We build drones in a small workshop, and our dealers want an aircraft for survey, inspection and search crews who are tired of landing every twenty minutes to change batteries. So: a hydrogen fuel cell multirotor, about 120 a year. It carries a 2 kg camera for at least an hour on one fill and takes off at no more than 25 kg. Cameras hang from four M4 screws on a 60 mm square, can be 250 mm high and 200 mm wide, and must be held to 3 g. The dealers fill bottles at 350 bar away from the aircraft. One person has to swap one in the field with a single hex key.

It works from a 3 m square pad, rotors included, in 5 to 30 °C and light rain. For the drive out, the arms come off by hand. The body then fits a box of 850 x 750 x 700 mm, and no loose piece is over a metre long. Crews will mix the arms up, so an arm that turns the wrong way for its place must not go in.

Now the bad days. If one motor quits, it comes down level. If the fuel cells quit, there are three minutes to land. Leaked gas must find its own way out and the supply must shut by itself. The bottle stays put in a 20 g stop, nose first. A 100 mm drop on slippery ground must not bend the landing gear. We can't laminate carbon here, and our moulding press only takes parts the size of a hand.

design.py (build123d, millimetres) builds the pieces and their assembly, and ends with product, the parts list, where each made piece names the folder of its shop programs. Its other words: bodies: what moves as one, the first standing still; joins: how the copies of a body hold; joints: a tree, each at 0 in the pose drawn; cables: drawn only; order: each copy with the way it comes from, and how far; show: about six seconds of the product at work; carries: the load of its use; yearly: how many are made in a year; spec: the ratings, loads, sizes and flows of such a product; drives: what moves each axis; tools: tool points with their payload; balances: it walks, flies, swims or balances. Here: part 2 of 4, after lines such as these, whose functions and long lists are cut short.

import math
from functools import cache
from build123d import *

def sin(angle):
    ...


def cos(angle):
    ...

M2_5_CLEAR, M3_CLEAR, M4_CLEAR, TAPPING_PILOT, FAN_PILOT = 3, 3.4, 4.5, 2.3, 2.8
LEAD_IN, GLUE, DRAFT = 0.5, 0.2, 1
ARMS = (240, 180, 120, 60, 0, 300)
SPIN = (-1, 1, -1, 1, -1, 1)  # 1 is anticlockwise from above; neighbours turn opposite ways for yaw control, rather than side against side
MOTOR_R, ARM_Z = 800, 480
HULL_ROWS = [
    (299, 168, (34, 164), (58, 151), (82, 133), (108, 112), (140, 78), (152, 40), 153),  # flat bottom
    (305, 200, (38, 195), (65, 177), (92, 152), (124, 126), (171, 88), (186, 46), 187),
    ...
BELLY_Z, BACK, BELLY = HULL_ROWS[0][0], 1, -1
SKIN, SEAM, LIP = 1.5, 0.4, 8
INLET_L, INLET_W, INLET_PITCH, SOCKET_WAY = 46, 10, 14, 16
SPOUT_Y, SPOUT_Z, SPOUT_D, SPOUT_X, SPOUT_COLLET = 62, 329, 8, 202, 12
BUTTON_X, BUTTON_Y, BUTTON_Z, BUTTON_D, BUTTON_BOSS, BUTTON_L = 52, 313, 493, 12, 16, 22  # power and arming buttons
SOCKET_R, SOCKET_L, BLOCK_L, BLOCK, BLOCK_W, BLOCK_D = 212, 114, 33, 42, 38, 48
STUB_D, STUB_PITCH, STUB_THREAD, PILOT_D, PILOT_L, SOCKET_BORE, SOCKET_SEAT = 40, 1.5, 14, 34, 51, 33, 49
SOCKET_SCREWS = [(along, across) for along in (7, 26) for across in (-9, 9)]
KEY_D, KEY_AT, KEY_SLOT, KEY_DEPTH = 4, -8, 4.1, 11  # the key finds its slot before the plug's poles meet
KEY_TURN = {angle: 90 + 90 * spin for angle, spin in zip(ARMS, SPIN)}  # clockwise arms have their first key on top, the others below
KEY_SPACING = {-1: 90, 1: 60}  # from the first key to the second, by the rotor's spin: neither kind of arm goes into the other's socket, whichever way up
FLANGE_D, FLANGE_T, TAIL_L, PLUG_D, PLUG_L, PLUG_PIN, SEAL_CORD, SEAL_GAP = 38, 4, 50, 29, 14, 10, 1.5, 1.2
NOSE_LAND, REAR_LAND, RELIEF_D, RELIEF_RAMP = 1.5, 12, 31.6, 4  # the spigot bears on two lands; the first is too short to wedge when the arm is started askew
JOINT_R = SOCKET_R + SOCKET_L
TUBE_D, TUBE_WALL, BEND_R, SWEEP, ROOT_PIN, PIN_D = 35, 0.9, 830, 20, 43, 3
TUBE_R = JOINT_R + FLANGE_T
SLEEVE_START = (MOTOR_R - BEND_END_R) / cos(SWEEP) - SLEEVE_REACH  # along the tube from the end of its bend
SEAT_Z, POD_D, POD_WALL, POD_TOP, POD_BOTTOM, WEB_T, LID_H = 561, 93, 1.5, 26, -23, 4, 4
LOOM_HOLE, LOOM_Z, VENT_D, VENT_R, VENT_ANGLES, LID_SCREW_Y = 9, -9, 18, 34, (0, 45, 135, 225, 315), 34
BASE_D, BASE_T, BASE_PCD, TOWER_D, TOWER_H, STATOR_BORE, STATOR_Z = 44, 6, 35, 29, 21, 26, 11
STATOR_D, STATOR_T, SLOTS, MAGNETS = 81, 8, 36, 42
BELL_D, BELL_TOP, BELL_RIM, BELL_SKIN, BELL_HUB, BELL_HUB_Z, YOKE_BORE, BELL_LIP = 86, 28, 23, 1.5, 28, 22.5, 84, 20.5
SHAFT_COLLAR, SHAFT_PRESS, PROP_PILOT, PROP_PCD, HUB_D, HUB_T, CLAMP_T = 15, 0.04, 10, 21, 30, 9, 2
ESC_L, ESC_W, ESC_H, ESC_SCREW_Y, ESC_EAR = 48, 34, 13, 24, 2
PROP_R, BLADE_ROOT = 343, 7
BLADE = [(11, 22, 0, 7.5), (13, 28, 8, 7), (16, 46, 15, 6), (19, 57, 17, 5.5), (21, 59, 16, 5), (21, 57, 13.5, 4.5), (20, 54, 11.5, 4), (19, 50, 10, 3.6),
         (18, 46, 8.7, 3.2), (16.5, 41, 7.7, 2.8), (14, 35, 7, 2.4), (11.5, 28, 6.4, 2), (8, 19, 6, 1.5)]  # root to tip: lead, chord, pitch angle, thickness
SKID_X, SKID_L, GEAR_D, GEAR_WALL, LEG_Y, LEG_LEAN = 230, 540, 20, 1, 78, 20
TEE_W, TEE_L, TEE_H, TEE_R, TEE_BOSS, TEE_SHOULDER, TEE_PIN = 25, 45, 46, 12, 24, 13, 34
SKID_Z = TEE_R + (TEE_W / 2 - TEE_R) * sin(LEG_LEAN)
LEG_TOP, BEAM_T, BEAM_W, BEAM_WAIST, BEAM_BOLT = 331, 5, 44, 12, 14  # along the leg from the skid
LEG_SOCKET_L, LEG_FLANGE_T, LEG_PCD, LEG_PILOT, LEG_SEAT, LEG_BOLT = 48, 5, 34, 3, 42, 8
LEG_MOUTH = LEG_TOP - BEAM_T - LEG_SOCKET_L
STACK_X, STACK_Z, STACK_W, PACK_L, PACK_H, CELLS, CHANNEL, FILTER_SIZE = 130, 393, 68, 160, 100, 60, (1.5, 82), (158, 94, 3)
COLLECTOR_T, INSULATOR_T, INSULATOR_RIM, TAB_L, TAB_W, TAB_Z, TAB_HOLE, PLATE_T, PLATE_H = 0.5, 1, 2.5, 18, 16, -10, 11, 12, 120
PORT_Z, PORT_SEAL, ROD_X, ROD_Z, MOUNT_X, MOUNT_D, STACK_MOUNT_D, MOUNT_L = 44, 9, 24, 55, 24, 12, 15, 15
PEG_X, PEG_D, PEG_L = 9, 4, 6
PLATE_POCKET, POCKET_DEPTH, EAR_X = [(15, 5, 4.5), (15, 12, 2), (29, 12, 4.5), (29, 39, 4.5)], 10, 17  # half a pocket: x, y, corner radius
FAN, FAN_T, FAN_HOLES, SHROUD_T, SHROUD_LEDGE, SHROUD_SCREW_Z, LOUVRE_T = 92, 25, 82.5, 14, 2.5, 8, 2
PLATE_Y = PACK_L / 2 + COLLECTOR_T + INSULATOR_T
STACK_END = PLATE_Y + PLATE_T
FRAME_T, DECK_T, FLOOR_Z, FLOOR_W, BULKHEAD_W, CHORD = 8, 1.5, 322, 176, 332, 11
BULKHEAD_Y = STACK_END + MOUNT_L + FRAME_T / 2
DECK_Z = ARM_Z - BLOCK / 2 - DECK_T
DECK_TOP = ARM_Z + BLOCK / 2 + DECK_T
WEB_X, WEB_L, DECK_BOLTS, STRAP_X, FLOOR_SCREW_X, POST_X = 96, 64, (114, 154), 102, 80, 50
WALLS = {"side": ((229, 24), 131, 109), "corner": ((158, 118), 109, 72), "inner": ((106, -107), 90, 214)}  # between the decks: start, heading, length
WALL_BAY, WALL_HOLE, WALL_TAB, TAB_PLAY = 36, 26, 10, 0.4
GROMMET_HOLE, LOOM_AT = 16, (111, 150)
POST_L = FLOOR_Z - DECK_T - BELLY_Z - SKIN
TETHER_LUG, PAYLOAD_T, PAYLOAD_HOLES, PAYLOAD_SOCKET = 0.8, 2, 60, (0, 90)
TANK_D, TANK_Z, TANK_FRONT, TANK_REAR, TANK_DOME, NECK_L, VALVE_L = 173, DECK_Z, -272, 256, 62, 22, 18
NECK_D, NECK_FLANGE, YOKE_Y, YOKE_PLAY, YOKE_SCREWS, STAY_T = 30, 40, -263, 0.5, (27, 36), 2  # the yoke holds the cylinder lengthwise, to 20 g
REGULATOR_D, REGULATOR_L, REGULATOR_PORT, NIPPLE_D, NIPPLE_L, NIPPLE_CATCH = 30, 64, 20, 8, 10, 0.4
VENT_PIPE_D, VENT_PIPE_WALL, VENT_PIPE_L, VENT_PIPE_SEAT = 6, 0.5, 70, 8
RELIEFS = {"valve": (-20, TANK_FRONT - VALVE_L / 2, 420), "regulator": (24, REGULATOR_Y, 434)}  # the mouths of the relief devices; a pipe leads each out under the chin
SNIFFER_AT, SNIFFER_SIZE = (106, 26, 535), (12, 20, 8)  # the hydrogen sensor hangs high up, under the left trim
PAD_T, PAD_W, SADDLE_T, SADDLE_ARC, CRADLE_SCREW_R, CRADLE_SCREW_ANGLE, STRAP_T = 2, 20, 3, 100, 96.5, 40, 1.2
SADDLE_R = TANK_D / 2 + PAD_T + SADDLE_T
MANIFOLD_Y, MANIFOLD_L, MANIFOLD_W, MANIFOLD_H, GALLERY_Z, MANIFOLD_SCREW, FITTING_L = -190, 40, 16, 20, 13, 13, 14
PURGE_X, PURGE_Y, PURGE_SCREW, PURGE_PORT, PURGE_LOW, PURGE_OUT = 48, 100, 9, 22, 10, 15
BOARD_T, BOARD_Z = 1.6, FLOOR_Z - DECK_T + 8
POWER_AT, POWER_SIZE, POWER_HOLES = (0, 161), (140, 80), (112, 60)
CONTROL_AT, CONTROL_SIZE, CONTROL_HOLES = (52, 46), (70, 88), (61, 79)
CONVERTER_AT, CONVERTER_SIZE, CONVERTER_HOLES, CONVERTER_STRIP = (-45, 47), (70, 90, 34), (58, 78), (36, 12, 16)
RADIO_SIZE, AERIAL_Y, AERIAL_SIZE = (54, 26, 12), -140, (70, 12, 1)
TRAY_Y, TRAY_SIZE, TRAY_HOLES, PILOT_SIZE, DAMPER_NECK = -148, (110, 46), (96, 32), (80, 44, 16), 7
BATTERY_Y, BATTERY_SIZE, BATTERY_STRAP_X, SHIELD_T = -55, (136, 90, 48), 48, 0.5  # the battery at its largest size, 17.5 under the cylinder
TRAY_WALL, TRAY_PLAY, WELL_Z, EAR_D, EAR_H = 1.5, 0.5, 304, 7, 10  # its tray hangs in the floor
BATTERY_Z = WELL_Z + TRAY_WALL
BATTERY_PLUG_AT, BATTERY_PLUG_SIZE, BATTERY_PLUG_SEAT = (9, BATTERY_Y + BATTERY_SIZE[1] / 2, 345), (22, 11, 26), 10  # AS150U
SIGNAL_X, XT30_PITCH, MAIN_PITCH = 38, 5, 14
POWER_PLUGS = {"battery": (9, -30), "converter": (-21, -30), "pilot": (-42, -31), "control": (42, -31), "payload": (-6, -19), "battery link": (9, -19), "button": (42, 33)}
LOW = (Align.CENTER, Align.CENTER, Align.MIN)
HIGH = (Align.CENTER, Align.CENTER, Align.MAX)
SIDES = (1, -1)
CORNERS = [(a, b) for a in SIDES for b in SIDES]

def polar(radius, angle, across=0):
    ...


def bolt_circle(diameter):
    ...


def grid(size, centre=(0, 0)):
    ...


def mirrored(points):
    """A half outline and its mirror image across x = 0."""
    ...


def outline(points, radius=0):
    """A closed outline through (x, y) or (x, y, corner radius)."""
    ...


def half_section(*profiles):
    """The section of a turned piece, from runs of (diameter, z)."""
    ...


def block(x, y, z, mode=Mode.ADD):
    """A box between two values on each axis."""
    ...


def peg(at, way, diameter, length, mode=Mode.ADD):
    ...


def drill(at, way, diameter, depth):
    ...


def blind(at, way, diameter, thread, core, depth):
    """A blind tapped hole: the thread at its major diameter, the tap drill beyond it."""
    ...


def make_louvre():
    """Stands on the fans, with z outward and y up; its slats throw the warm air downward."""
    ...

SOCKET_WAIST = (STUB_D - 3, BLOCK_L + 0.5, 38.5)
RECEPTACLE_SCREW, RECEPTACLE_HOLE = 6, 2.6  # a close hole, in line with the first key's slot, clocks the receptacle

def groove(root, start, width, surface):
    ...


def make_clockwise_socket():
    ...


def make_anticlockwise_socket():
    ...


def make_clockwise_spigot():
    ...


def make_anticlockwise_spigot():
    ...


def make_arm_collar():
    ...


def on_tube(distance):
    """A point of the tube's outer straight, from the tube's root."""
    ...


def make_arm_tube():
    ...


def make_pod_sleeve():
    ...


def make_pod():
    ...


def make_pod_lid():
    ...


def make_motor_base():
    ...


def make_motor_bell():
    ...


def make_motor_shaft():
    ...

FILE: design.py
def make_stator():
    with BuildPart() as stator:
        with BuildSketch():
            Circle(STATOR_D / 2)
            Circle(STATOR_BORE / 2, mode=Mode.SUBTRACT)
            with PolarLocations(STATOR_D / 2 - 4, SLOTS, 180 / SLOTS):
                Rectangle(12, 1.2, mode=Mode.SUBTRACT)
            with PolarLocations(22, 6):
                Circle(5, mode=Mode.SUBTRACT)
        extrude(amount=STATOR_T)
        with Locations((0, 0, STATOR_T / 2)):
            with PolarLocations(VENT_R + 1, SLOTS):
                Box(7.5, 4, STATOR_T + 5)
    return stator.part


def make_magnet_ring():
    with BuildPart() as yoke:
        with BuildSketch(Plane.XY.offset(STATOR_Z - 1)):
            Circle(BELL_D / 2)
            Circle(YOKE_BORE / 2, mode=Mode.SUBTRACT)
        extrude(amount=BELL_RIM - STATOR_Z + 1)
        with Locations((0, 0, STATOR_Z + STATOR_T / 2)):
            with PolarLocations(STATOR_D / 2 + 1.1, MAGNETS):
                Box(1.4, 5, STATOR_T)
    return yoke.part


def propeller(hand):
    """Two blades along x; hand 1 lifts when it turns anticlockwise."""
    sections = []
    for k, (lead, chord, pitch, thick) in enumerate(BLADE):
        radius = BLADE_ROOT + (PROP_R - BLADE_ROOT) * k / (len(BLADE) - 1)
        foil = [(0.02, 0.14), (0.12, 0.42), (0.35, 0.58), (0.7, 0.42), (0.99, 0.1), (0.99, -0.1), (0.7, -0.26), (0.35, -0.42), (0.12, -0.36), (0.02, -0.14)]
        points = [Vector(radius, hand * (lead - u * chord * cos(pitch) - v * thick * sin(pitch)), HUB_T / 2 + (0.45 - u) * chord * sin(pitch) + v * thick * cos(pitch)) for u, v in foil]
        edge = Edge.make_spline(points[5:] + points[:5], parameters=list(range(10)))
        sections.append(Wire([edge, Edge.make_line(points[4], points[5])]))
    blade = Solid.make_loft(sections)
    with BuildPart() as prop:
        Cylinder(HUB_D / 2, HUB_T, align=LOW)
        add([blade, blade.rotate(Axis.Z, 180)])
        Hole(PROP_PILOT / 2)
        with Locations(bolt_circle(PROP_PCD)):
            Hole(1.6)
    return prop.part


def make_anticlockwise_propeller():
    return propeller(1)


def make_clockwise_propeller():
    return propeller(-1)


def clamp_plate_sketch():
    with BuildSketch() as clamp:
        Circle(HUB_D / 2)
        with Locations(bolt_circle(PROP_PCD)):
            Circle(M3_CLEAR / 2, mode=Mode.SUBTRACT)
    return clamp.sketch


def make_clamp_plate():
    return plate(clamp_plate_sketch(), CLAMP_T)


# ---- Inner frame


def plate(sketch, thickness):
    with BuildPart() as cut:
        extrude(sketch, amount=thickness, dir=(0, 0, 1))
    return cut.part


def wall_tabs(length):
    """The middles of a wall's tabs, from its start."""
    bays = length // WALL_BAY
    return [WALL_TAB + (length - 2 * WALL_TAB) * k / bays for k in range(bays + 1)]


def wall_places(name):
    """Where the walls of that name start on a deck, with x along them."""
    (x, y), heading, _ = WALLS[name]
    return [Pos(x, side * y) * Rot(0, 0, side * heading) for side in SIDES[:1 if name == "inner" else 2]]


def wall_sketch(name):
    """A shear wall: its tabs are bonded into both decks, which makes each half of the frame a closed box."""
    length = WALLS[name][2]
    tabs = wall_tabs(length)
    with BuildSketch() as wall:
        Rectangle(length, BLOCK - GLUE, align=(Align.MIN, Align.CENTER))
        with Locations([(x, 0) for x in tabs]):
            Rectangle(WALL_TAB, BLOCK + 2 * DECK_T - GLUE)
        for k, (a, b) in enumerate(zip(tabs, tabs[1:])):
            with Locations(((a + b) / 2, 0)):
                Circle(GROMMET_HOLE / 2 if (name, k) == ("inner", 2) else min(WALL_HOLE, int(b - a) - 8) / 2, mode=Mode.SUBTRACT)
    return wall.sketch


def make_side_wall():
    return plate(wall_sketch("side"), DECK_T)


def make_corner_wall():
    return plate(wall_sketch("corner"), DECK_T)


def make_inner_wall():
    return plate(wall_sketch("inner"), DECK_T)


def deck_sketch():
    pad = SOCKET_R + BLOCK_L
    rear = [(pad, 15.5, 5), (167, BULKHEAD_Y, 30), (*polar(pad, 60, -15.5), 5), (*polar(pad, 60, 15.5), 5), (92, 190, 8), (92, 85, 10), (100, 70, 10)]
    opening = [(203, 40, 10), (160, 92, 10), (113, 92, 10)]
    edge, window = (outline(half + [(x, -y, r) for x, y, r in half[::-1]]) for half in (rear, opening))
    holes = [polar(SOCKET_R + along, a, across) for a in (-60, 0, 60) for along, across in SOCKET_SCREWS]
    slots = [place * Pos(x, 0) for name in WALLS for place in wall_places(name) for x in wall_tabs(WALLS[name][2])]
    with BuildSketch() as deck:
        add(edge)
        add(window, mode=Mode.SUBTRACT)
        with Locations(holes + [(x, side * BULKHEAD_Y) for x in (STRAP_X, *DECK_BOLTS) for side in SIDES]):
            Circle(M4_CLEAR / 2, mode=Mode.SUBTRACT)
        with Locations([(LOOM_AT[0], side * LOOM_AT[1]) for side in SIDES]):
            Circle(GROMMET_HOLE / 2, mode=Mode.SUBTRACT)
        with Locations(slots):
            Rectangle(WALL_TAB + TAB_PLAY, DECK_T + TAB_PLAY, mode=Mode.SUBTRACT)
    return deck.sketch


def make_deck():
    return plate(deck_sketch(), DECK_T)


def web_sketch():
    with BuildSketch() as web:
        with Locations((WEB_X + WEB_L / 2, 0)):
            RectangleRounded(WEB_L, BLOCK, 1)
        with Locations((sum(DECK_BOLTS) / 2, 0)):
            RectangleRounded(26, BLOCK - 16, 5, mode=Mode.SUBTRACT)
    return web.sketch


STRAP_THREAD = 10


def make_deck_web():
    sketch = web_sketch()
    with BuildPart() as web:
        extrude(sketch, amount=FRAME_T)
        for x in DECK_BOLTS:
            drill((x, BLOCK / 2, FRAME_T / 2), (0, -1, 0), M4_CLEAR, BLOCK)
        blind((STRAP_X, BLOCK / 2, FRAME_T / 2), (0, -1, 0), 4, STRAP_THREAD, 3.3, STRAP_THREAD + 3)
    return web.part


def on_beam(across, up=0):
    """A point (x, z) of the face that a leg beam bears on."""
    return SKID_X - (LEG_TOP + up) * sin(LEG_LEAN) + across * cos(LEG_LEAN), SKID_Z + (LEG_TOP + up) * cos(LEG_LEAN) + across * sin(LEG_LEAN)


def bulkhead_sketch():
    side = BULKHEAD_W / 2
    edge = outline(mirrored([(FLOOR_W / 2 + 1, FLOOR_Z, 1), (*on_beam(-26), 1), (*on_beam((side - on_beam(0)[0]) / cos(LEG_LEAN)), 8), (side, DECK_Z, 2)]))
    low = FLOOR_Z + CHORD
    windows = [[(103, DECK_Z - CHORD), (side - 8, DECK_Z - CHORD), (side - 8, STACK_Z + 7), (84, STACK_Z + 7)],
               [(side - 8, STACK_Z - 7), on_beam(48, CHORD), on_beam(-19, CHORD), (on_beam(-19, CHORD)[0], STACK_Z - 7)],
               [(87, low), (87, STACK_Z - 7), (73, STACK_Z - 7), (40, 363), (40, low)]]
    cuts = [outline([(s * x, z) for x, z in window], 4) for window in windows for s in SIDES]
    with BuildSketch() as bulkhead:
        add(edge)
        with Locations((0, TANK_Z)):
            Circle(SADDLE_R, mode=Mode.SUBTRACT)
        add(cuts, mode=Mode.SUBTRACT)
        with Locations((0, low + 12)):
            RectangleRounded(64, 24, 4, mode=Mode.SUBTRACT)
    return bulkhead.sketch


CRADLE_SCREWS = [polar(CRADLE_SCREW_R, side * CRADLE_SCREW_ANGLE - 90) for side in SIDES]
BULKHEAD_TAPS = [
    *[((s * x, DECK_Z, FRAME_T / 2), (0, -1, 0), 4, CHORD) for s in SIDES for x in DECK_BOLTS],
    *[((s * x, FLOOR_Z, FRAME_T / 2), (0, 1, 0), 4, CHORD) for s in SIDES for x in (FLOOR_SCREW_X, POST_X)],
    *[((s * on_beam(b * BEAM_BOLT)[0], on_beam(b * BEAM_BOLT)[1], FRAME_T / 2), (-s * sin(LEG_LEAN), cos(LEG_LEAN), 0), 4, CHORD) for s, b in CORNERS],
    *[((x, TANK_Z + z, FRAME_T), (0, 0, -1), 3, FRAME_T) for x, z in CRADLE_SCREWS],
]
BULKHEAD_HOLES = [(s * STACK_X + b * MOUNT_X, STACK_Z) for s, b in CORNERS]


def make_bulkhead():
    sketch = bulkhead_sketch()
    with BuildPart() as bulkhead:
        extrude(sketch, amount=FRAME_T, dir=(0, 0, 1))
        for at, way, size, depth in BULKHEAD_TAPS:
            drill(at, way, size, depth + 1)
        with Locations(BULKHEAD_HOLES):
            Hole(M4_CLEAR / 2)
    return bulkhead.part


STANDOFFS, STANDOFF_D = grid(POWER_HOLES, POWER_AT) + grid(CONTROL_HOLES, CONTROL_AT), 4.2
UNDER_SCREWS = grid(CONVERTER_HOLES, CONVERTER_AT) + [(s * MANIFOLD_SCREW, MANIFOLD_Y) for s in SIDES] + [(PURGE_X + s * PURGE_SCREW, PURGE_Y) for s in SIDES]
WELL_SIZE = [size + 2 * (TRAY_PLAY + TRAY_WALL) for size in BATTERY_SIZE[:2]]
WELL_SCREWS = grid((WELL_SIZE[0] + EAR_D + 2, 60), (0, BATTERY_Y))
DAMPERS = grid(TRAY_HOLES, (0, TRAY_Y))


def floor_sketch():
    edge = outline(mirrored([(24, -202), (58, -172), (FLOOR_W / 2, -120), (FLOOR_W / 2, 120), (62, 138), (62, 197)]), 6)
    windows = [(POWER_AT, (100, 56)), (CONTROL_AT, (48, 72)), (CONVERTER_AT, (46, 72)), ((0, TRAY_Y - 1), (78, 48)), ((3, 38), (28, 68))]
    with BuildSketch() as floor:
        add(edge)
        with Locations([(s * x, b * BULKHEAD_Y) for s, b in CORNERS for x in (FLOOR_SCREW_X, POST_X)]):
            Circle(M4_CLEAR / 2, mode=Mode.SUBTRACT)
        with Locations(UNDER_SCREWS + WELL_SCREWS):
            Circle(M3_CLEAR / 2, mode=Mode.SUBTRACT)
        with Locations(DAMPERS):
            Circle(DAMPER_NECK / 2, mode=Mode.SUBTRACT)
        with Locations(PAYLOAD_SOCKET):
            Circle(BUTTON_D / 2 + 0.2, mode=Mode.SUBTRACT)
        with Locations((0, BATTERY_Y)):
            RectangleRounded(WELL_SIZE[0] + 1, WELL_SIZE[1] + 2 * STRAP_T + 1, 8, mode=Mode.SUBTRACT)
        for at, size in windows:
            with Locations(at):
                RectangleRounded(*size, 8, mode=Mode.SUBTRACT)
    return floor.sketch


def make_floor():
    sketch = floor_sketch()
    with BuildPart() as floor:
        extrude(sketch, amount=DECK_T, dir=(0, 0, 1))
        with Locations(STANDOFFS):
            Hole(STANDOFF_D / 2)
    return floor.part


def avionics_tray_sketch():
    with BuildSketch() as tray:
        RectangleRounded(*TRAY_SIZE, 7)
        with Locations(grid(TRAY_HOLES)):
            Circle(DAMPER_NECK / 2, mode=Mode.SUBTRACT)
    return tray.sketch


def make_avionics_tray():
    return plate(avionics_tray_sketch(), DECK_T)


def payload_plate_sketch():
    quarter = [(40, 40, 30), (POST_X + 9, BULKHEAD_Y + 8, 7), (POST_X - 9, BULKHEAD_Y + 8, 7)]
    half = [(0, -36, 12), *((x, -y, r) for x, y, r in quarter[::-1]), *quarter, (0, 36, 12)]
    edge = outline(mirrored(half))
    with BuildSketch() as payload:
        add(edge)
        with Locations(grid((2 * POST_X, 2 * BULKHEAD_Y)) + grid((PAYLOAD_HOLES, PAYLOAD_HOLES))):
            Circle(M4_CLEAR / 2, mode=Mode.SUBTRACT)
        Circle(24, mode=Mode.SUBTRACT)
    return payload.sketch


def make_payload_plate():
    return plate(payload_plate_sketch(), PAYLOAD_T)


def bow(inner, outer, arc, z0, z1):
    """A part of a ring about z, centred on -y."""
    section = Rot(0, 0, -90 - arc / 2) * half_section([(2 * inner, z0), (2 * outer, z0), (2 * outer, z1), (2 * inner, z1)])
    revolve(section, Axis.Z, arc)


def make_cradle():
    with BuildPart() as cradle:
        bow(SADDLE_R - SADDLE_T, SADDLE_R, SADDLE_ARC, -PAD_W / 2, PAD_W / 2)
        bow(SADDLE_R - 1, CRADLE_SCREW_R + 4.5, SADDLE_ARC - 6, FRAME_T / 2, FRAME_T / 2 + SADDLE_T)
        with Locations(CRADLE_SCREWS):
            Hole(M3_CLEAR / 2)
    return cradle.part


def make_cradle_pad():
    with BuildPart() as pad:
        bow(TANK_D / 2, TANK_D / 2 + PAD_T, SADDLE_ARC, -PAD_W / 2, PAD_W / 2)
    return pad.part


def make_battery_tray():
    """Hangs in the floor by four ears; z = 0 is the floor's top."""
    length, width = WELL_SIZE
    with BuildPart() as tray:
        with BuildSketch(Plane.XY.offset(EAR_H)):
            RectangleRounded(length, width, 8)
        extrude(amount=WELL_Z - FLOOR_Z - EAR_H)
        with BuildSketch():
            with Locations([(math.copysign(length / 2 + 3, x), y - BATTERY_Y) for x, y in WELL_SCREWS]):
                SlotOverall(EAR_D + 3, EAR_D)
                Rectangle(EAR_D + 1, EAR_D - 3)
        extrude(amount=EAR_H)
        with BuildSketch(Plane.XY.offset(BATTERY_Z - FLOOR_Z)):
            RectangleRounded(length - 2 * TRAY_WALL, width - 2 * TRAY_WALL, 8 - TRAY_WALL)
        extrude(amount=40, mode=Mode.SUBTRACT)
        with BuildSketch():
            RectangleRounded(length - 22, width - 22, 8)
        extrude(amount=-40, mode=Mode.SUBTRACT)
        block((-length / 2 + 8, length / 2 - 8), (-width, width), (-4, EAR_H), Mode.SUBTRACT)
        for x, y in WELL_SCREWS:
            drill((x, y - BATTERY_Y, 0), (0, 0, 1), TAPPING_PILOT, EAR_H)
    return tray.part


STAY_SCREWS = [polar(SOCKET_R + along, 300, across) for along, across in SOCKET_SCREWS]


def neck_stay_sketch():
    """From the lower screws of a front arm socket, round the cylinder's shoulder, to the yoke."""
    pad = [(*polar(SOCKET_R + along, 300, across), 4) for along, across in ((BLOCK_L - 1, 15), (1, 15), (1, -15))]
    edge = outline([*pad, (73, -238, 60), (YOKE_SCREWS[0] - 4.5, YOKE_Y + 6, 3), (YOKE_SCREWS[0] - 4.5, YOKE_Y - 6, 3), (80, YOKE_Y, 60)])
    with BuildSketch() as stay:
        add(edge)
        with Locations(STAY_SCREWS):
            Circle(M4_CLEAR / 2, mode=Mode.SUBTRACT)
        with Locations([(x, YOKE_Y) for x in YOKE_SCREWS]):
            Circle(M3_CLEAR / 2, mode=Mode.SUBTRACT)
    return stay.sketch


def make_neck_stay():
    return plate(neck_stay_sketch(), STAY_T)


YOKE_TAPS, YOKE_THREAD = [(side * x, -STAY_T, FRAME_T / 2) for side in SIDES for x in YOKE_SCREWS], 8


def neck_yoke_sketch():
    """The neck drops in between its horns; the origin is on the cylinder's axis."""
    gap, horn, end = NECK_D / 2 + YOKE_PLAY, YOKE_SCREWS[0] - 5, YOKE_SCREWS[1] + 4.5
    edge = outline(mirrored([(12, -26, 12), (end, -STAY_T - YOKE_THREAD - 4, 3), (end, -STAY_T, 1), (horn, -STAY_T, 0), (horn, 13, 1), (gap + 3, 13, 1), (gap, 8, 3), (gap, 0, 0)]))
    with BuildSketch() as yoke:
        add(edge)
        Circle(gap, mode=Mode.SUBTRACT)
    return yoke.sketch


def make_neck_yoke():
    sketch = neck_yoke_sketch()
    with BuildPart() as yoke:
        extrude(sketch, amount=FRAME_T, dir=(0, 0, 1))
        for at in YOKE_TAPS:
            blind(at, (0, -1, 0), 3, YOKE_THREAD, 2.5, YOKE_THREAD + 2)
    return yoke.part


# ---- Landing gear


def leg_beam_sketch():
    end = BULKHEAD_Y + 7
    quarter = [(BEAM_WAIST / 2, LEG_Y - 36, 12), (BEAM_W / 2, LEG_Y - 14, 12), (BEAM_W / 2, end, 5)]
    edge = outline(mirrored([*((x, -y, r) for x, y, r in quarter[::-1]), *quarter]))
    with BuildSketch() as beam:
        add(edge)
        with Locations((0, LEG_Y), (0, -LEG_Y)):
            Circle(GEAR_D / 2 + 0.2, mode=Mode.SUBTRACT)
            with Locations(bolt_circle(LEG_PCD)):
                Circle(M4_CLEAR / 2, mode=Mode.SUBTRACT)
        with Locations(grid((2 * BEAM_BOLT, 2 * BULKHEAD_Y))):
            Circle(M4_CLEAR / 2, mode=Mode.SUBTRACT)
    return beam.sketch


def make_leg_beam():
    return plate(leg_beam_sketch(), BEAM_T)


LEG_FLANGE = LEG_SOCKET_L - LEG_FLANGE_T
LEG_BARREL = [(TEE_BOSS - 1, 0), (TEE_BOSS, LEAD_IN), (TEE_BOSS, LEG_FLANGE), (BEAM_W, LEG_FLANGE), (BEAM_W, LEG_SOCKET_L)]
LEG_SPIGOT = [(GEAR_D - 1, LEG_SOCKET_L + LEG_PILOT), (GEAR_D, LEG_SOCKET_L + LEG_PILOT - LEAD_IN), (GEAR_D, LEG_SOCKET_L), (BEAM_W, LEG_SOCKET_L)]
LEG_BORE = [(GEAR_D + 1, 0), (GEAR_D + 0.2, LEAD_IN), (GEAR_D + 0.2, LEG_SEAT), (16, LEG_SEAT), (16, LEG_SOCKET_L + LEG_PILOT)]


def make_leg_socket():
    section = half_section(LEG_BARREL, LEG_SPIGOT[-2::-1], LEG_BORE[::-1])
    with BuildPart() as socket:
        revolve(section, Axis.Z)
        for x, y in bolt_circle(LEG_PCD):
            drill((x, y, LEG_FLANGE), (0, 0, 1), 4, LEG_FLANGE_T)
        drill((0, -TEE_BOSS, LEG_BOLT), (0, 1, 0), M3_CLEAR, 2 * TEE_BOSS)
    return socket.part


LEG_L = LEG_MOUTH + LEG_SEAT - TEE_SHOULDER
LEG_HOLES = [(TEE_PIN - TEE_SHOULDER, PIN_D + 0.1), (LEG_MOUTH + LEG_BOLT - TEE_SHOULDER, M3_CLEAR)]


def make_leg():
    with BuildPart() as leg:
        Cylinder(GEAR_D / 2, LEG_L, align=LOW)
        Hole(GEAR_D / 2 - GEAR_WALL)
        for z, size in LEG_HOLES:
            drill((0, -GEAR_D, z), (0, 1, 0), size, 2 * GEAR_D)
    return leg.part


def make_skid():
    with BuildPart() as skid:
        Cylinder(GEAR_D / 2, SKID_L)
        Hole(GEAR_D / 2 - GEAR_WALL)
        for side in SIDES:
            drill((-GEAR_D, 0, side * LEG_Y), (1, 0, 0), 3.1, 2 * GEAR_D)
    return skid.part


def make_tee():
    """The skid runs through it along y, and the leg stands in it along z."""
    with BuildPart() as tee:
        block((-TEE_W / 2, TEE_W / 2), (-TEE_L / 2, TEE_L / 2), (-TEE_R, TEE_SHOULDER))
        fillet(tee.edges().filter_by(Axis.Y).group_by(Axis.Z)[0], TEE_R)
        Cylinder(TEE_BOSS / 2, TEE_H, align=LOW)
        drill((0, -TEE_L / 2, 0), (0, 1, 0), GEAR_D + GLUE, TEE_L)
        drill((0, 0, TEE_SHOULDER), (0, 0, 1), GEAR_D + GLUE, TEE_H)
        chamfer(tee.edges().group_by(Axis.Z)[-1], LEAD_IN)
        drill((-TEE_W / 2, 0, 0), (1, 0, 0), 3.1, TEE_W)
        drill((0, -TEE_BOSS, TEE_PIN), (0, 1, 0), 3.1, 2 * TEE_BOSS)
    return tee.part


# ---- Stacks and gas

ROD_HOLES = grid((2 * ROD_X, 2 * ROD_Z))


def end_plate_sketch():
    quarter = [(STACK_W / 2, PLATE_H / 2, 3), (EAR_X, PLATE_H / 2, 3), (EAR_X, PACK_H / 2, 5)]
    return outline(mirrored([*((x, -y, r) for x, y, r in quarter[::-1]), *quarter]))


def pocket_sketch(side):
    return outline(mirrored([(x, side * y, r) for x, y, r in PLATE_POCKET]))


def make_end_plate():
    """z = 0 bears on the insulator; the ribs carry the tie rods' 4.5 kN. Turned over, the same plate has its port at the bottom."""
    edge, pockets = end_plate_sketch(), [Pos(0, 0, PLATE_T) * pocket_sketch(side) for side in SIDES]
    with BuildPart() as end:
        extrude(edge, amount=PLATE_T, dir=(0, 0, 1))
        for pocket in pockets:
            extrude(pocket, amount=POCKET_DEPTH, dir=(0, 0, -1), mode=Mode.SUBTRACT)
        with Locations(ROD_HOLES):
            Hole(M4_CLEAR / 2)
        blind((0, PORT_Z, PLATE_T), (0, 0, -1), 5, 7, 4.2, PLATE_T)
        with GridLocations(2 * PEG_X, 0, 2, 1):
            Hole(PEG_D / 2)
        for side in SIDES:
            blind((side * MOUNT_X, 0, PLATE_T), (0, 0, -1), 4, 7.5, 3.3, 9.5)
        for side, up in CORNERS:
            blind((side * STACK_W / 2, up * SHROUD_SCREW_Z, PLATE_T / 2), (-side, 0, 0), 3, 7, 2.5, 9)
    return end.part


def ports_and_pegs():
    """Collector and insulator together are the groove of each port's O-ring."""
    for at, size in [*(((0, side * PORT_Z), PORT_SEAL) for side in SIDES), *(((side * PEG_X, 0), PEG_D) for side in SIDES)]:
        with Locations(at):
            Circle(size / 2 + 0.1, mode=Mode.SUBTRACT)


def collector_sketch():
    with BuildSketch() as collector:
        RectangleRounded(STACK_W, PACK_H, 2)
        with Locations((-STACK_W / 2 - TAB_L / 2 + 3, TAB_Z)):
            RectangleRounded(TAB_L + 6, TAB_W, 3)
        with Locations((-STACK_W / 2 - TAB_HOLE, TAB_Z)):
            Circle(M4_CLEAR / 2, mode=Mode.SUBTRACT)
        ports_and_pegs()
    return collector.sketch


def make_collector():
    return plate(collector_sketch(), COLLECTOR_T)


def insulator_sketch():
    """It stands out past the collector all round, which leaves 3.5 of creepage at the least."""
    with BuildSketch() as insulator:
        RectangleRounded(STACK_W + 2 * INSULATOR_RIM, PACK_H + 2 * INSULATOR_RIM, 2)
        ports_and_pegs()
    return insulator.sketch


def make_insulator():
    return plate(insulator_sketch(), INSULATOR_T)


def make_cell_pack():
    gaps = [(0, PACK_L * (k / CELLS - 0.5)) for k in range(1, CELLS)]
    anode = gaps.pop(len(gaps) // 2)
    with BuildPart() as pack:
        Box(STACK_W, PACK_L, PACK_H)
        with Locations(gaps):  # cathode air channels
            Box(STACK_W, *CHANNEL, mode=Mode.SUBTRACT)
        for side in SIDES:
            drill((0, -PACK_L / 2, side * PORT_Z), (0, 1, 0), 4, PACK_L)
        with Locations(anode):  # one of the anode channels from gallery to gallery
            Cylinder(0.9, 2 * PORT_Z, mode=Mode.SUBTRACT)
        for side, end in CORNERS:  # insulating pegs that locate the end plates
            peg((side * PEG_X, end * PACK_L / 2, 0), (0, end, 0), PEG_D - 0.1, PEG_L)
    return pack.part


def make_air_filter():
    with BuildPart() as pad:
        Box(*FILTER_SIZE, align=HIGH)
    return pad.part


def make_terminal_boot():
    """Slides along the tab until its lip hooks in behind the nut. The origin is in the tab's hole, and x points to the stack."""
    tip, root, lip, mouth = TAB_HOLE - TAB_L, TAB_HOLE - FILTER_SIZE[2] - 0.5, 3.5, 4.1
    with BuildPart() as boot:
        block((tip - 1, root), (-TAB_W / 2 - 1, TAB_W / 2 + 1), (-7, 7))
        fillet(boot.edges().filter_by(Axis.X), 3)
        block((tip, root), (-TAB_W / 2, TAB_W / 2), (-COLLECTOR_T / 2, COLLECTOR_T / 2), Mode.SUBTRACT)
        block((tip + 1, lip), (-6, 6), (-6, 6), Mode.SUBTRACT)
        block((lip, root), (-6, 6), (-mouth, mouth), Mode.SUBTRACT)
        drill((0, 0, 0), (0, -1, 0), 4.5, TAB_W)
    return boot.part


FAN_SCREWS = [(side * FAN / 2 + a, b) for side in SIDES for a, b in grid((FAN_HOLES, FAN_HOLES))]
SHROUD_SCREWS = grid((2 * PLATE_Y + PLATE_T, 2 * SHROUD_SCREW_Z))


def make_fan_shroud():
    length, height = 2 * STACK_END, FAN + 2
    with BuildPart() as shroud:
        with BuildSketch():
            RectangleRounded(length, height, 4)
        extrude(amount=SHROUD_T)
        with BuildSketch(Plane.XY.offset(SHROUD_LEDGE)):
            RectangleRounded(length - 3, height - 3, 2.5)
        extrude(amount=SHROUD_T - SHROUD_LEDGE - 2, mode=Mode.SUBTRACT)
        Box(PACK_L, height - 3, SHROUD_LEDGE, align=LOW, mode=Mode.SUBTRACT)
        with GridLocations(2 * PLATE_Y - INSULATOR_T, 0, 2, 1):  # the insulators' rims
            Box(INSULATOR_T + 1, height, INSULATOR_RIM + 0.5, align=LOW, mode=Mode.SUBTRACT)
        with BuildSketch(Plane.XY.offset(SHROUD_T - 3)):
            with GridLocations(FAN, 0, 2, 1):
                Circle(FAN / 2 - 2.5)
            with Locations(SHROUD_SCREWS):
                Circle(3.5)
        extrude(amount=3, mode=Mode.SUBTRACT)
        for x, y in FAN_SCREWS:
            peg((x, y, 2), (0, 0, 1), 8.6, SHROUD_T - 2)
            drill((x, y, SHROUD_T), (0, 0, -1), FAN_PILOT, 10)
        with Locations(SHROUD_SCREWS):
            Hole(M3_CLEAR / 2)
    return shroud.part


def make_fan():
    with BuildPart() as fan:
        with BuildSketch():
            RectangleRounded(FAN, FAN, 5)
            Circle(FAN / 2 - 2, mode=Mode.SUBTRACT)
            with Locations(grid((FAN_HOLES, FAN_HOLES))):
                Circle(2.15, mode=Mode.SUBTRACT)
        extrude(amount=FAN_T)
        Cylinder(17, FAN_T, align=LOW)
        for angle in (45, 135):
            Box(FAN - 2, 4, 2.5, rotation=(0, 0, angle), align=LOW)
        with Locations((0, 0, 14)):
            with PolarLocations(28, 7):
                Box(26, 22, 1.2, rotation=(40, 0, 0))
    return fan.part


MANIFOLD_PORTS = [((MANIFOLD_L / 2, 0, GALLERY_Z), (-1, 0, 0)), ((-MANIFOLD_L / 2, 0, GALLERY_Z), (1, 0, 0)),
                  ((0, -MANIFOLD_W / 2, GALLERY_Z), (0, 1, 0)), ((0, 0, MANIFOLD_H), (0, 0, -1))]
PORT_THREAD = 4.5


def make_manifold():
    with BuildPart() as manifold:
        Box(MANIFOLD_L, MANIFOLD_W, MANIFOLD_H, align=LOW)
        for at, way in MANIFOLD_PORTS:
            blind(at, way, 5, PORT_THREAD, 4.2, (Vector(at) - Vector(0, 0, GALLERY_Z)).length)
        for side in SIDES:
            blind((side * MANIFOLD_SCREW, 0, 0), (0, 0, 1), 3, 5.5, 2.5, 7.5)
    return manifold.part


def make_cylinder():
    radius, wall, front = TANK_D / 2, 6, TANK_FRONT + NECK_L
    with BuildPart() as cylinder:
        for inset, mode in ((0, Mode.ADD), (wall, Mode.SUBTRACT)):
            with BuildSketch():
                with Locations((0, front + TANK_DOME), (0, TANK_REAR - TANK_DOME)):
                    Ellipse(radius - inset, TANK_DOME - inset)
                with Locations((0, (front + TANK_REAR) / 2)):
                    Rectangle(2 * (radius - inset), TANK_REAR - front - 2 * TANK_DOME)
                split(bisect_by=Plane.YZ)
            revolve(axis=Axis.Y, mode=mode)
        peg((0, TANK_FRONT, 0), (0, 1, 0), NECK_D, NECK_L + 4)
        for side in SIDES:
            peg((0, YOKE_Y + side * (FRAME_T / 2 + YOKE_PLAY), 0), (0, side, 0), NECK_FLANGE, 4.5)
        drill((0, TANK_FRONT, 0), (0, 1, 0), 18, NECK_L + 10)  # M18 x 1.5 neck
    return cylinder.part


def relief_port(name, along, diameter):
    """A relief device, hanging from the axis, with a compression port for its vent pipe."""
    x, _, z = RELIEFS[name]
    peg((x, z - TANK_Z, along), (0, 1, 0), diameter, TANK_Z - z)
    drill((x, z - TANK_Z, along), (0, 1, 0), VENT_PIPE_D, VENT_PIPE_SEAT)


def make_cylinder_valve():
    with BuildPart() as valve:
        with BuildSketch():
            RegularPolygon(15, 6, major_radius=False)
        extrude(amount=VALVE_L)
        Cylinder(9, 18, align=HIGH)
        peg((-28, 0, VALVE_L / 2), (1, 0, 0), 13, 54)  # filling port, and the way to the thermal relief device
        relief_port("valve", VALVE_L / 2, 11)
        drill((0, 0, VALVE_L), (0, 0, -1), 14, 10)
        Hole(1.5)
    return valve.part


def latch_nipple():
    """A coupling's or plug's latch drops in behind its head."""
    waist = NIPPLE_D - 2 * NIPPLE_CATCH
    section = half_section([(0, 0), (NIPPLE_D, 0), (NIPPLE_D, 3), (waist, 3), (waist, 5), (NIPPLE_D, 5.5), (NIPPLE_D, NIPPLE_L - 2), (waist, NIPPLE_L), (0, NIPPLE_L)])
    with BuildPart() as nipple:
        revolve(section, Axis.Z)
    return nipple.part

def make_regulator():
    """Lies across the nose; y is up. Coupling and plug stand on top, where a hand reaches them."""
    axis, nipple = REGULATOR_D / 2, latch_nipple()
    with BuildPart() as regulator:
        peg((-REGULATOR_L / 2, 0, axis), (1, 0, 0), REGULATOR_D, REGULATOR_L)
        Cylinder(11, axis, align=LOW)
        Cylinder(7, 9, align=HIGH)
        peg((0, 0, axis), (0, -1, 0), 28, 52)  # second stage
        peg((REGULATOR_L / 2, 0, axis), (1, 0, 0), 24, 20)  # shut-off solenoid
        peg((-REGULATOR_L / 2, 0, axis), (-1, 0, 0), 16, 20)  # cylinder pressure transducer
        relief_port("regulator", axis, 10)
        for side in SIDES:
            peg((side * REGULATOR_PORT, 0, axis), (0, 1, 0), 13, axis + 1)
            with Locations(Plane((side * REGULATOR_PORT, axis + 1, axis), z_dir=(0, 1, 0))):
                add(nipple)
        drill((0, 0, -9), (0, 0, 1), 3, axis + 10)  # the way of the gas
        drill((0, 0, axis), (-1, 0, 0), 4, REGULATOR_PORT)
        drill((-REGULATOR_PORT, -1, axis), (0, 1, 0), 3.5, axis + 12)
    return regulator.part


def angled_socket(diameter, tail):
    """Latches on a nipple; its tail points along x."""
    nipple = latch_nipple()
    with BuildPart() as socket:
        Cylinder(diameter / 2, 19, align=LOW)
        peg((0, 0, 14), (1, 0, 0), tail, 16)
        add(nipple, mode=Mode.SUBTRACT)
        drill((0, 0, 0), (0, 0, 1), 3.5, 16)
        drill((0, 0, 14), (1, 0, 0), 3, 16)
    return socket.part


def make_gas_coupling():
    return angled_socket(15, 9)


def make_regulator_plug():
    return angled_socket(12, 7)


def make_vent_pipe():
    with BuildPart() as pipe:
        Cylinder(VENT_PIPE_D / 2, VENT_PIPE_L, align=LOW)
        Hole(VENT_PIPE_D / 2 - VENT_PIPE_WALL)
    return pipe.part


def make_cylinder_handle():
    """A bow of webbing between two pads that are bonded on the cylinder's crown."""
    rise, span, end = 16, 45, 80
    under = [(end, 0), (span, 0), (span - rise, rise)]
    over = [(end, STRAP_T), (span + 0.5, STRAP_T), (span - rise + 0.5, rise + STRAP_T)]
    side = Plane.YZ * outline(mirrored(under) + mirrored(over)[::-1])
    with BuildPart() as handle:
        extrude(side, amount=10, both=True)
    return handle.part


def make_hydrogen_sensor():
    with BuildPart() as sensor:
        Box(*SNIFFER_SIZE, align=HIGH)
        peg((0, 0, -SNIFFER_SIZE[2]), (0, 0, -1), 9, 4)
    return sensor.part


def make_cylinder_strap():
    knee, height, radius = STRAP_X - 6, DECK_TOP - TANK_Z, TANK_D / 2
    touch = math.degrees(math.atan2(height, knee) + math.acos(radius / math.hypot(knee, height)))
    with BuildPart() as strap:
        with BuildSketch():
            with BuildLine():
                for t in (0, STRAP_T):
                    Polyline((STRAP_X + 7, height + t), (knee + t / 4, height + t), polar(radius + t, touch))
                    CenterArc((0, 0), radius + t, touch, 90 - touch)
                Line((0, radius), (0, radius + STRAP_T))
                Line((STRAP_X + 7, height), (STRAP_X + 7, height + STRAP_T))
            make_face()
            mirror(about=Plane.YZ)
        extrude(amount=10, both=True)
        with Locations(Location((*polar(radius + 3.5, 66), 0), (0, 0, 66))):
            Box(6, 26, 25)  # cam buckle
        for side in SIDES:
            drill((side * STRAP_X, height - 1, 0), (0, 1, 0), M4_CLEAR, 4)
    return strap.part


def make_fitting():
    with BuildPart() as fitting:
        with BuildSketch():
            RegularPolygon(5, 6, major_radius=False)
        extrude(amount=5)
        Cylinder(4.8, FITTING_L, align=LOW)
        Cylinder(2.5, 3.5, align=HIGH)
        Hole(1.3)
    return fitting.part


def make_elbow():
    with BuildPart() as elbow:
        Cylinder(5, 12, align=LOW)
        Cylinder(2.5, 3.5, align=HIGH)
        peg((0, 0, 7), (1, 0, 0), 9, 18)
        drill((0, 0, 7), (1, 0, 0), 2.6, 18)
        drill((0, 0, -4), (0, 0, 1), 2.5, 11.5)
    return elbow.part


def make_pressure_sensor():
    with BuildPart() as sensor:
        Cylinder(6.5, 16, align=LOW)
        Cylinder(2.5, 3.5, align=HIGH)
    return sensor.part


def make_purge_valve():
    with BuildPart() as valve:
        Box(28, 14, 34, align=LOW)
        for side in SIDES:
            drill((side * PURGE_SCREW, 0, 0), (0, 0, 1), 3, 6)
        for side, z in ((1, STACK_Z - PORT_Z - FLOOR_Z), (-1, PURGE_LOW), (1, PURGE_OUT)):
            peg((0, 0, z), (side, 0, 0), 8, PURGE_PORT)
    return valve.part


def make_purge_spout():
    with BuildPart() as spout:
        Cylinder(SPOUT_D / 2 - 0.05, 28, align=LOW)
        Cylinder(SPOUT_D / 2 + 1.5, 1.5, align=LOW)
        Cylinder(SPOUT_D / 2 + 1, SPOUT_COLLET, align=HIGH)
        Hole(1.25)
        drill((0, 0, 0), (0, 0, -1), 4, SPOUT_COLLET)
    return spout.part


# ---- Electrics


def board(size, holes):
    with BuildPart() as card:
        with BuildSketch():
            RectangleRounded(*size, 3)
            with Locations(grid(holes)):
                Circle(1.6, mode=Mode.SUBTRACT)
        extrude(amount=BOARD_T)
    return card.part


def make_power_board():
    with BuildPart() as card:
        add(board(POWER_SIZE, POWER_HOLES))
        with Locations(POWER_PLUGS["battery"], POWER_PLUGS["converter"]):  # the 8 AWG leads are soldered in
            with GridLocations(MAIN_PITCH, 0, 2, 1):
                Hole(2.2)
    return card.part


def make_stack_controller():
    return board(CONTROL_SIZE, CONTROL_HOLES)


def make_converter():
    """Its fan blows down into fins that run along x; the stacks' leads go to the strips at its ends."""
    (width, length, height), (strip_w, strip_l, strip_z) = CONVERTER_SIZE, CONVERTER_STRIP
    with BuildPart() as converter:
        Box(*CONVERTER_SIZE, align=LOW)
        with Locations((0, 0, 10)):
            with GridLocations(0, 4, 1, 15):
                Box(width, 2.8, height - 22, align=LOW, mode=Mode.SUBTRACT)
        with BuildSketch(Plane.XY.offset(height)):
            Circle(28)
            Circle(12, mode=Mode.SUBTRACT)
        extrude(amount=-13, mode=Mode.SUBTRACT)
        with Locations([((strip_w - width) / 2, end * (length - strip_l) / 2, strip_z) for end in SIDES]):
            Box(strip_w, strip_l, height, align=LOW, mode=Mode.SUBTRACT)
        for x, y in grid(CONVERTER_HOLES):
            drill((x, y, 0), (0, 0, 1), 3, 6)
    return converter.part


def case(size, radius):
    with BuildPart() as unit:
        Box(*size, align=LOW)
        fillet(unit.edges().filter_by(Axis.Z), radius)
        chamfer(unit.edges().group_by(Axis.Z)[-1], 1)
    return unit.part


def make_flight_controller():
    with BuildPart() as unit:
        add(case(PILOT_SIZE, 4))
        with Locations((0, 0, PILOT_SIZE[2])):
            with GridLocations(14, 30, 5, 2):  # keyed sockets
                Box(10, 4, 4, align=HIGH, mode=Mode.SUBTRACT)
    return unit.part


def make_radio():
    return case(RADIO_SIZE, 3)


def make_aerial():
    with BuildPart() as aerial:
        Box(*AERIAL_SIZE, align=LOW)
    return aerial.part


def make_battery():
    x, y, z = BATTERY_PLUG_AT
    with BuildPart() as battery:
        add(case(BATTERY_SIZE, 6))
        with Locations(Plane((x, y - BATTERY_Y, z - BATTERY_Z), x_dir=(1, 0, 0), z_dir=(0, -1, 0))):
            Box(BATTERY_PLUG_SIZE[0] - 2, BATTERY_PLUG_SIZE[1] - 2, BATTERY_PLUG_SEAT, align=LOW, mode=Mode.SUBTRACT)
    return battery.part


def make_battery_plug():
    with BuildPart() as plug:
        add(case(BATTERY_PLUG_SIZE, 3))
        Box(BATTERY_PLUG_SIZE[0] - 1.95, BATTERY_PLUG_SIZE[1] - 1.95, BATTERY_PLUG_SEAT, align=HIGH)  # a tight push fit
    return plug.part


def make_fire_shield():
    with BuildPart() as shield:
        with BuildSketch():
            RectangleRounded(*WELL_SIZE, 8)
        extrude(amount=SHIELD_T)
    return shield.part


def make_payload_socket():
    with BuildPart() as socket:
        Cylinder(SOCKET_WAY / 2 - 1, FLOOR_Z - DECK_T - BELLY_Z, align=HIGH)
        Cylinder(SOCKET_WAY / 2, 2, align=HIGH)
        Cylinder(BUTTON_D / 2, 8, align=LOW)
        drill((0, 0, BELLY_Z - FLOOR_Z + DECK_T), (0, 0, 1), 11, 10)
    return socket.part


def make_battery_strap():
    """Round tray, battery and shield."""
    height = TRAY_WALL + BATTERY_SIZE[2] + SHIELD_T
    with BuildPart() as strap:
        with Locations((0, 0, height / 2)):
            Box(17, WELL_SIZE[1] + 2 * STRAP_T, height + 2 * STRAP_T)
            Box(17, WELL_SIZE[1], height, mode=Mode.SUBTRACT)
    return strap.part


def make_speed_controller():
    with BuildPart() as controller:
        add(case((ESC_L, ESC_W, ESC_H), 3))
        with Locations((0, 0, ESC_H)):
            with GridLocations(0, 5, 1, 5):
                Box(ESC_L - 8, 2.5, 1.5, align=HIGH, mode=Mode.SUBTRACT)
        with BuildSketch():
            SlotCenterToCenter(2 * ESC_SCREW_Y, 7, rotation=90)
            with GridLocations(0, 2 * ESC_SCREW_Y, 1, 2):
                Circle(M3_CLEAR / 2, mode=Mode.SUBTRACT)
        extrude(amount=ESC_EAR)
    return controller.part


def make_satellite_receiver():
    with BuildPart() as receiver:
        Cylinder(21, 5, align=LOW)
        Box(25, 25, 10, align=LOW)
    return receiver.part


def make_button():
    with BuildPart() as button:
        Cylinder(BUTTON_D / 2, BUTTON_L, align=HIGH)
        Cylinder(BUTTON_D / 2 + 1.5, 1.5, align=LOW)
        Cylinder(4, 3, align=LOW)
    return button.part


POLES, POLE_L, POLE_LEAD = [((0, 6), 3.5), ((0, -6), 3.5), ((7, 2), 1.5), ((7, -2), 1.5)], 8, 0.5


def make_arm_plug():
    with BuildPart() as plug:
        Cylinder(PLUG_D / 2 - 0.05, PLUG_L, align=LOW)
        for at, size in POLES:
            peg((*at, 0), (0, 0, -1), size, POLE_L)
        chamfer(plug.edges().group_by(Axis.Z)[0], POLE_LEAD)
        drill((6 - RELIEF_D / 2, 0, PLUG_PIN), (-1, 0, 0), PIN_D + 0.1, 6)
    return plug.part


def make_arm_receptacle():
    """The seal sits on its step, and the spigot's nose squeezes it."""
    face = PLUG_L - 0.3
    with BuildPart() as receptacle:
        Cylinder(PILOT_D / 2 - 0.05, PLUG_L - SEAL_GAP, align=LOW)
        Cylinder(PLUG_D / 2, face, align=LOW)
        for at, size in POLES:
            with Locations((*at, face)):
                CounterSinkHole(size / 2, size / 2 + POLE_LEAD, POLE_L + 1, 90)
        drill((-PILOT_D / 2, 0, RECEPTACLE_SCREW), (1, 0, 0), 2.5, 6)
    return receptacle.part


# ---- Standard parts


def screw(size, length, head, key):
    """head: its outline as (diameter, z), from the shank outward."""
    top = head[-1][1]
    section = half_section([(0, -length), (0.8 * size, -length), (size, 0.1 * size - length)], head, [(0, top)])
    with BuildPart() as part:
        revolve(section, Axis.Z)
        with BuildSketch(Plane.XY.offset(top)):
            RegularPolygon(key / 2, 6, major_radius=False)
        extrude(amount=-0.35 * size, mode=Mode.SUBTRACT)
    return part.part


@cache
def make_button_screw(size, length):
    across, high = 1.9 * size, 0.55 * size
    return screw(size, length, [(size, 0), (across, 0), (across, 0.15 * high), (0.85 * across, 0.6 * high), (0.5 * across, high)], {2.5: 1.5, 3: 2, 4: 2.5, 5: 3}[size])


@cache
def make_cap_screw(size, length):
    across = {3: 5.5, 4: 7}[size]
    return screw(size, length, [(size, 0), (across, 0), (across, 0.9 * size), (0.9 * across, size)], {3: 2.5, 4: 3}[size])


def make_countersunk_screw():
    return screw(4, 10, [(4, -2.48), (8.96, 0)], 2.5)


@cache
def make_tapping_screw(size, length):
    across, high = 1.9 * size, 0.83 * size
    return screw(size, length, [(size, 0), (across, 0), (across, 0.55 * high), (0.67 * across, high)], 0.65 * size)


@cache
def make_nut(size, flats, height, flange=0):
    with BuildPart() as nut:
        with BuildSketch():
            RegularPolygon(flats / 2, 6, major_radius=False)
        extrude(amount=height)
        if flange:
            Cylinder(flange / 2, 0.8, align=LOW)
        Hole(size / 2)
    return nut.part


@cache
def make_ring(bore, outside, height, align=LOW):
    with BuildPart() as part:
        Cylinder(outside / 2, height, align=align)
        if bore:
            Hole(bore / 2)
    return part.part


@cache
def make_o_ring(bore, cord):
    with BuildPart() as seal:
        Torus((bore + cord) / 2, cord / 2)
    return seal.part


MOUNT_STUD = 7


@cache
def make_rubber_mount(diameter):
    with BuildPart() as mount:
        Cylinder(diameter / 2, MOUNT_L, align=LOW)
        Cylinder(2, MOUNT_STUD, align=HIGH)
        drill((0, 0, MOUNT_L), (0, 0, -1), 4, 7)
    return mount.part


def make_damper():
    """A hollow ball of silicone, with a neck and a lip at each end that are pulled through the plates."""
    half = [(DAMPER_NECK + 3, -DECK_T - 1.5), (DAMPER_NECK + 3, -DECK_T), (DAMPER_NECK, -DECK_T), (DAMPER_NECK, 0), (DAMPER_NECK + 3, 0), (13, 5)]
    hollow = [(5, -DECK_T - 1.5), (5, 1), (8, 1.5), (11, 5.5)]
    outside, inside = ([*run, *((d, MOUNT_L - z) for d, z in run[::-1])] for run in (half, hollow))
    section = half_section(outside, inside[::-1])
    with BuildPart() as damper:
        revolve(section, Axis.Z)
    return damper.part


def make_payload_tether():
    """A slack bight of wire rope between two ring lugs, one at each end of a bobbin."""
    with BuildPart() as tether:
        for z in (-TETHER_LUG, MOUNT_L):
            with BuildSketch(Plane.XY.offset(z)):
                Circle(5)
                Rectangle(13, 3, align=(Align.MIN, Align.CENTER))
                Circle(M4_CLEAR / 2, mode=Mode.SUBTRACT)
            extrude(amount=TETHER_LUG)
        with BuildLine(Plane.XZ):
            ThreePointArc((11, 0), (11 + MOUNT_L / 2, MOUNT_L / 2), (11, MOUNT_L))
        with BuildSketch(Plane.YZ.offset(11)):
            Circle(0.75)
        sweep()
    return tether.part


def make_payload_post():
    with BuildPart() as post:
        with BuildSketch():
            RegularPolygon(4, 6, major_radius=False)
        extrude(amount=POST_L)
        Cylinder(2, 10, align=HIGH)
        drill((0, 0, POST_L), (0, 0, -1), 4, 9)
    return post.part


def make_frame_grommet():
    with BuildPart() as grommet:
        Cylinder(GROMMET_HOLE / 2 + 2, DECK_T + 4)
        groove(GROMMET_HOLE, -DECK_T / 2, DECK_T, GROMMET_HOLE + 4)
        Hole(GROMMET_HOLE / 2 - 2)
    return grommet.part


def make_loom_grommet():
    with BuildPart() as grommet:
        Cylinder(LOOM_HOLE / 2 + 0.05, 3.5, align=LOW)
        Cylinder(LOOM_HOLE / 2 + 0.4, 0.8, align=HIGH)
        Hole(3.8)
    return grommet.part


def make_skid_plug():
    with BuildPart() as plug:
        Cylinder(GEAR_D / 2, 2, align=LOW)
        Cylinder(GEAR_D / 2 - GEAR_WALL + 0.1, 14, align=HIGH)
        drill((0, 0, -14), (0, 0, 1), 13, 13)
    return plug.part


# ---- Places

UP, DOWN = (0, 0, 1), (0, 0, -1)
FLIP = Rot(180, 0, 0)


def facing(at, way):
    return Location(Plane(at, z_dir=way))


def on_arm(angle, radius):
    """z runs outward along the arm, and x down."""
    return Rot(0, 0, angle) * Pos(radius, 0, ARM_Z) * Rot(0, 90, 0)


def on_socket(angle, face, screw):
    """A screw's place on the deck under (1) or over (-1) an arm socket."""
    return on_arm(angle, SOCKET_R) * facing((face * (BLOCK / 2 + DECK_T), screw[1], screw[0]), (face, 0, 0))


def keyed(angle, radius):
    """As on the arm, but -x points to the first key."""
    return on_arm(angle, radius) * Rot(0, 0, KEY_TURN[angle])


def on_sleeve(angle):
    return Rot(0, 0, angle) * Pos(on_tube(SLEEVE_START) + Vector(TUBE_R, 0, ARM_Z)) * Rot(0, 90 - SWEEP, 0)


def on_motor(angle, z=0):
    return Rot(0, 0, angle) * Pos(MOTOR_R, 0, SEAT_Z + z)


def on_leg(side, y, along):
    """z runs up the leg."""
    return Rot(0, 0, 90 - 90 * side) * Pos(SKID_X, side * y, SKID_Z) * Rot(0, -LEG_LEAN, 0) * Pos(0, 0, along)


def on_stack(side, end, y):
    """z runs out of that end of the stack; y is up at the front and down at the rear."""
    return Pos(side * STACK_X, end * y, STACK_Z) * Rot(-90 * end, 0, 0)


def on_pack(side, end, gap, thickness):
    """A sheet that lies gap off that end of a cell pack; its -x points to the aircraft's middle."""
    y = end * (PACK_L / 2 + gap + thickness / 2) + side * thickness / 2
    return Location(Plane((side * STACK_X, y, STACK_Z), x_dir=(side, 0, 0), z_dir=(0, -side, 0)))


def on_walls(name):
    return [Rot(0, 0, 90 - 90 * side) * place * Pos(0, DECK_T / 2, ARM_Z) * Rot(90, 0, 0) for side in SIDES for place in wall_places(name)]


def on_flank(side, x):
    """z runs outward, and y up."""
    return Location(Plane((side * x, 0, STACK_Z), x_dir=(0, side, 0), z_dir=(side, 0, 0)))


def on_bulkhead(end, z):
    """z runs away from the middle, and y up."""
    return Location(Plane((0, end * BULKHEAD_Y, z), x_dir=(-end, 0, 0), z_dir=(0, end, 0)))


FRONT_ARMS = (300, 240)
SOCKET_FACES = [(a, face) for a in ARMS for face in SIDES if (a, face) not in [(front, 1) for front in FRONT_ARMS]]  # those without a neck stay
TRAY_Z, CROWN_Z = FLOOR_Z + MOUNT_L, HULL_ROWS[-1][0] - SKIN
PORTS_Z = TANK_Z + REGULATOR_D / 2 + 1
TERMINAL_X = STACK_X - STACK_W / 2 - TAB_HOLE

if __name__ == "__main__":
    left_socket, right_socket, left_spigot, right_spigot = make_clockwise_socket(), make_anticlockwise_socket(), make_clockwise_spigot(), make_anticlockwise_spigot()
    collar, tube, sleeve, pod, lid = make_arm_collar(), make_arm_tube(), make_pod_sleeve(), make_pod(), make_pod_lid()
    base, stator, magnets, bell, shaft, clamp = make_motor_base(), make_stator(), make_magnet_ring(), make_motor_bell(), make_motor_shaft(), make_clamp_plate()
    left_hand, right_hand, esc, plug, receptacle = make_clockwise_propeller(), make_anticlockwise_propeller(), make_speed_controller(), make_arm_plug(), make_arm_receptacle()
    deck, web, bulkhead, cradle, pad, strap = make_deck(), make_deck_web(), make_bulkhead(), make_cradle(), make_cradle_pad(), make_cylinder_strap()
    beam, leg_socket, leg, skid, tee, skid_plug = make_leg_beam(), make_leg_socket(), make_leg(), make_skid(), make_tee(), make_skid_plug()
    pack, end_plate, collector, shroud, fan, louvre = make_cell_pack(), make_end_plate(), make_collector(), make_fan_shroud(), make_fan(), make_louvre()
    mount, post, fitting, elbow, battery_strap, sunk_screw = make_rubber_mount(MOUNT_D), make_payload_post(), make_fitting(), make_elbow(), make_battery_strap(), make_countersunk_screw()
    side_wall, corner_wall, inner_wall, insulator, button = make_side_wall(), make_corner_wall(), make_inner_wall(), make_insulator(), make_button()
    grommet, frame_grommet, manifold_at = make_loom_grommet(), make_frame_grommet(), Pos(0, MANIFOLD_Y, FLOOR_Z)
    stay, damper, tether, boot, air_filter, vent_pipe = make_neck_stay(), make_damper(), make_payload_tether(), make_terminal_boot(), make_air_filter(), make_vent_pipe()
    yoke_at = Pos(0, YOKE_Y + FRAME_T / 2, TANK_Z) * Rot(90, 0, 0)
    assembly = Compound(children=[
        Pos(0, 0, FLOOR_Z - DECK_T) * make_floor(),  # Floor-1
        *[on_bulkhead(e, 0) * Pos(0, 0, -FRAME_T / 2) * bulkhead for e in SIDES],  # Bulkhead
        *[facing((s * FLOOR_SCREW_X, e * BULKHEAD_Y, FLOOR_Z - DECK_T), DOWN) * make_button_screw(4, 10) for s, e in CORNERS],  # Floor screw
        *[facing((s * POST_X, e * BULKHEAD_Y, FLOOR_Z - DECK_T), DOWN) * post for s, e in CORNERS],  # Payload post
        *[Rot(0, 0, 90 - 90 * s) * Pos(0, 0, z) * deck for s in SIDES for z in (DECK_Z, DECK_TOP - DECK_T)],  # Deck
        *[Rot(0, 0, 90 - 90 * s) * Pos(0, s * e * BULKHEAD_Y + FRAME_T / 2, ARM_Z) * Rot(90, 0, 0) * web for s, e in CORNERS],  # Deck web
        *[place * side_wall for place in on_walls("side")],  # Side wall
        *[place * corner_wall for place in on_walls("corner")],  # Corner wall
        *[place * inner_wall for place in on_walls("inner")],  # Inner wall
        *[Pos(s * LOOM_AT[0], e * LOOM_AT[1], DECK_Z + DECK_T / 2) * frame_grommet for s, e in CORNERS],  # Deck grommet
        *[facing((s * WALLS["inner"][0][0], 0, ARM_Z), (s, 0, 0)) * frame_grommet for s in SIDES],  # Wall grommet
        *[Pos(s * x, e * BULKHEAD_Y, DECK_TOP) * make_cap_screw(4, 55) for s, e in CORNERS for x in DECK_BOLTS],  # Deck bolt
        *[keyed(a, SOCKET_R) * left_socket for a in ARMS[::2]],  # Clockwise socket
        *[keyed(a, SOCKET_R) * right_socket for a in ARMS[1::2]],  # Anticlockwise socket
        *[on_socket(a, s, at) * make_button_screw(4, 8) for a, s in SOCKET_FACES for at in SOCKET_SCREWS],  # Socket screw
        *[Rot(0, 90 - 90 * s, 0) * Pos(0, 0, s * (DECK_Z - STAY_T / 2) - STAY_T / 2) * stay for s in SIDES],  # Neck stay
        *[on_socket(a, 1, at) * Pos(0, 0, STAY_T) * make_button_screw(4, 10) for a in FRONT_ARMS for at in SOCKET_SCREWS],  # Stay screw
        yoke_at * make_neck_yoke(),  # Neck yoke-1
        *[yoke_at * facing((x, y + STAY_T, z), (0, 1, 0)) * make_button_screw(3, 8) for x, y, z in YOKE_TAPS],  # Yoke screw
        *[keyed(a, SOCKET_R + SOCKET_SEAT) * receptacle for a in ARMS],  # Arm receptacle
        *[keyed(a, SOCKET_R + SOCKET_SEAT) * facing((-SOCKET_WAIST[0] / 2, 0, RECEPTACLE_SCREW), (-1, 0, 0)) * make_button_screw(2.5, 6) for a in ARMS],  # Receptacle screw
        *[keyed(a, JOINT_R) * left_spigot for a in ARMS[::2]],  # Clockwise spigot
        *[keyed(a, JOINT_R) * right_spigot for a in ARMS[1::2]],  # Anticlockwise spigot
        *[keyed(a, JOINT_R) * Rot(0, 0, turn) * facing((-12.8, 0, KEY_AT), (-1, 0, 0)) * make_ring(0, KEY_D, 6) for a, spin in zip(ARMS, SPIN) for turn in (0, KEY_SPACING[spin])],  # Key pin
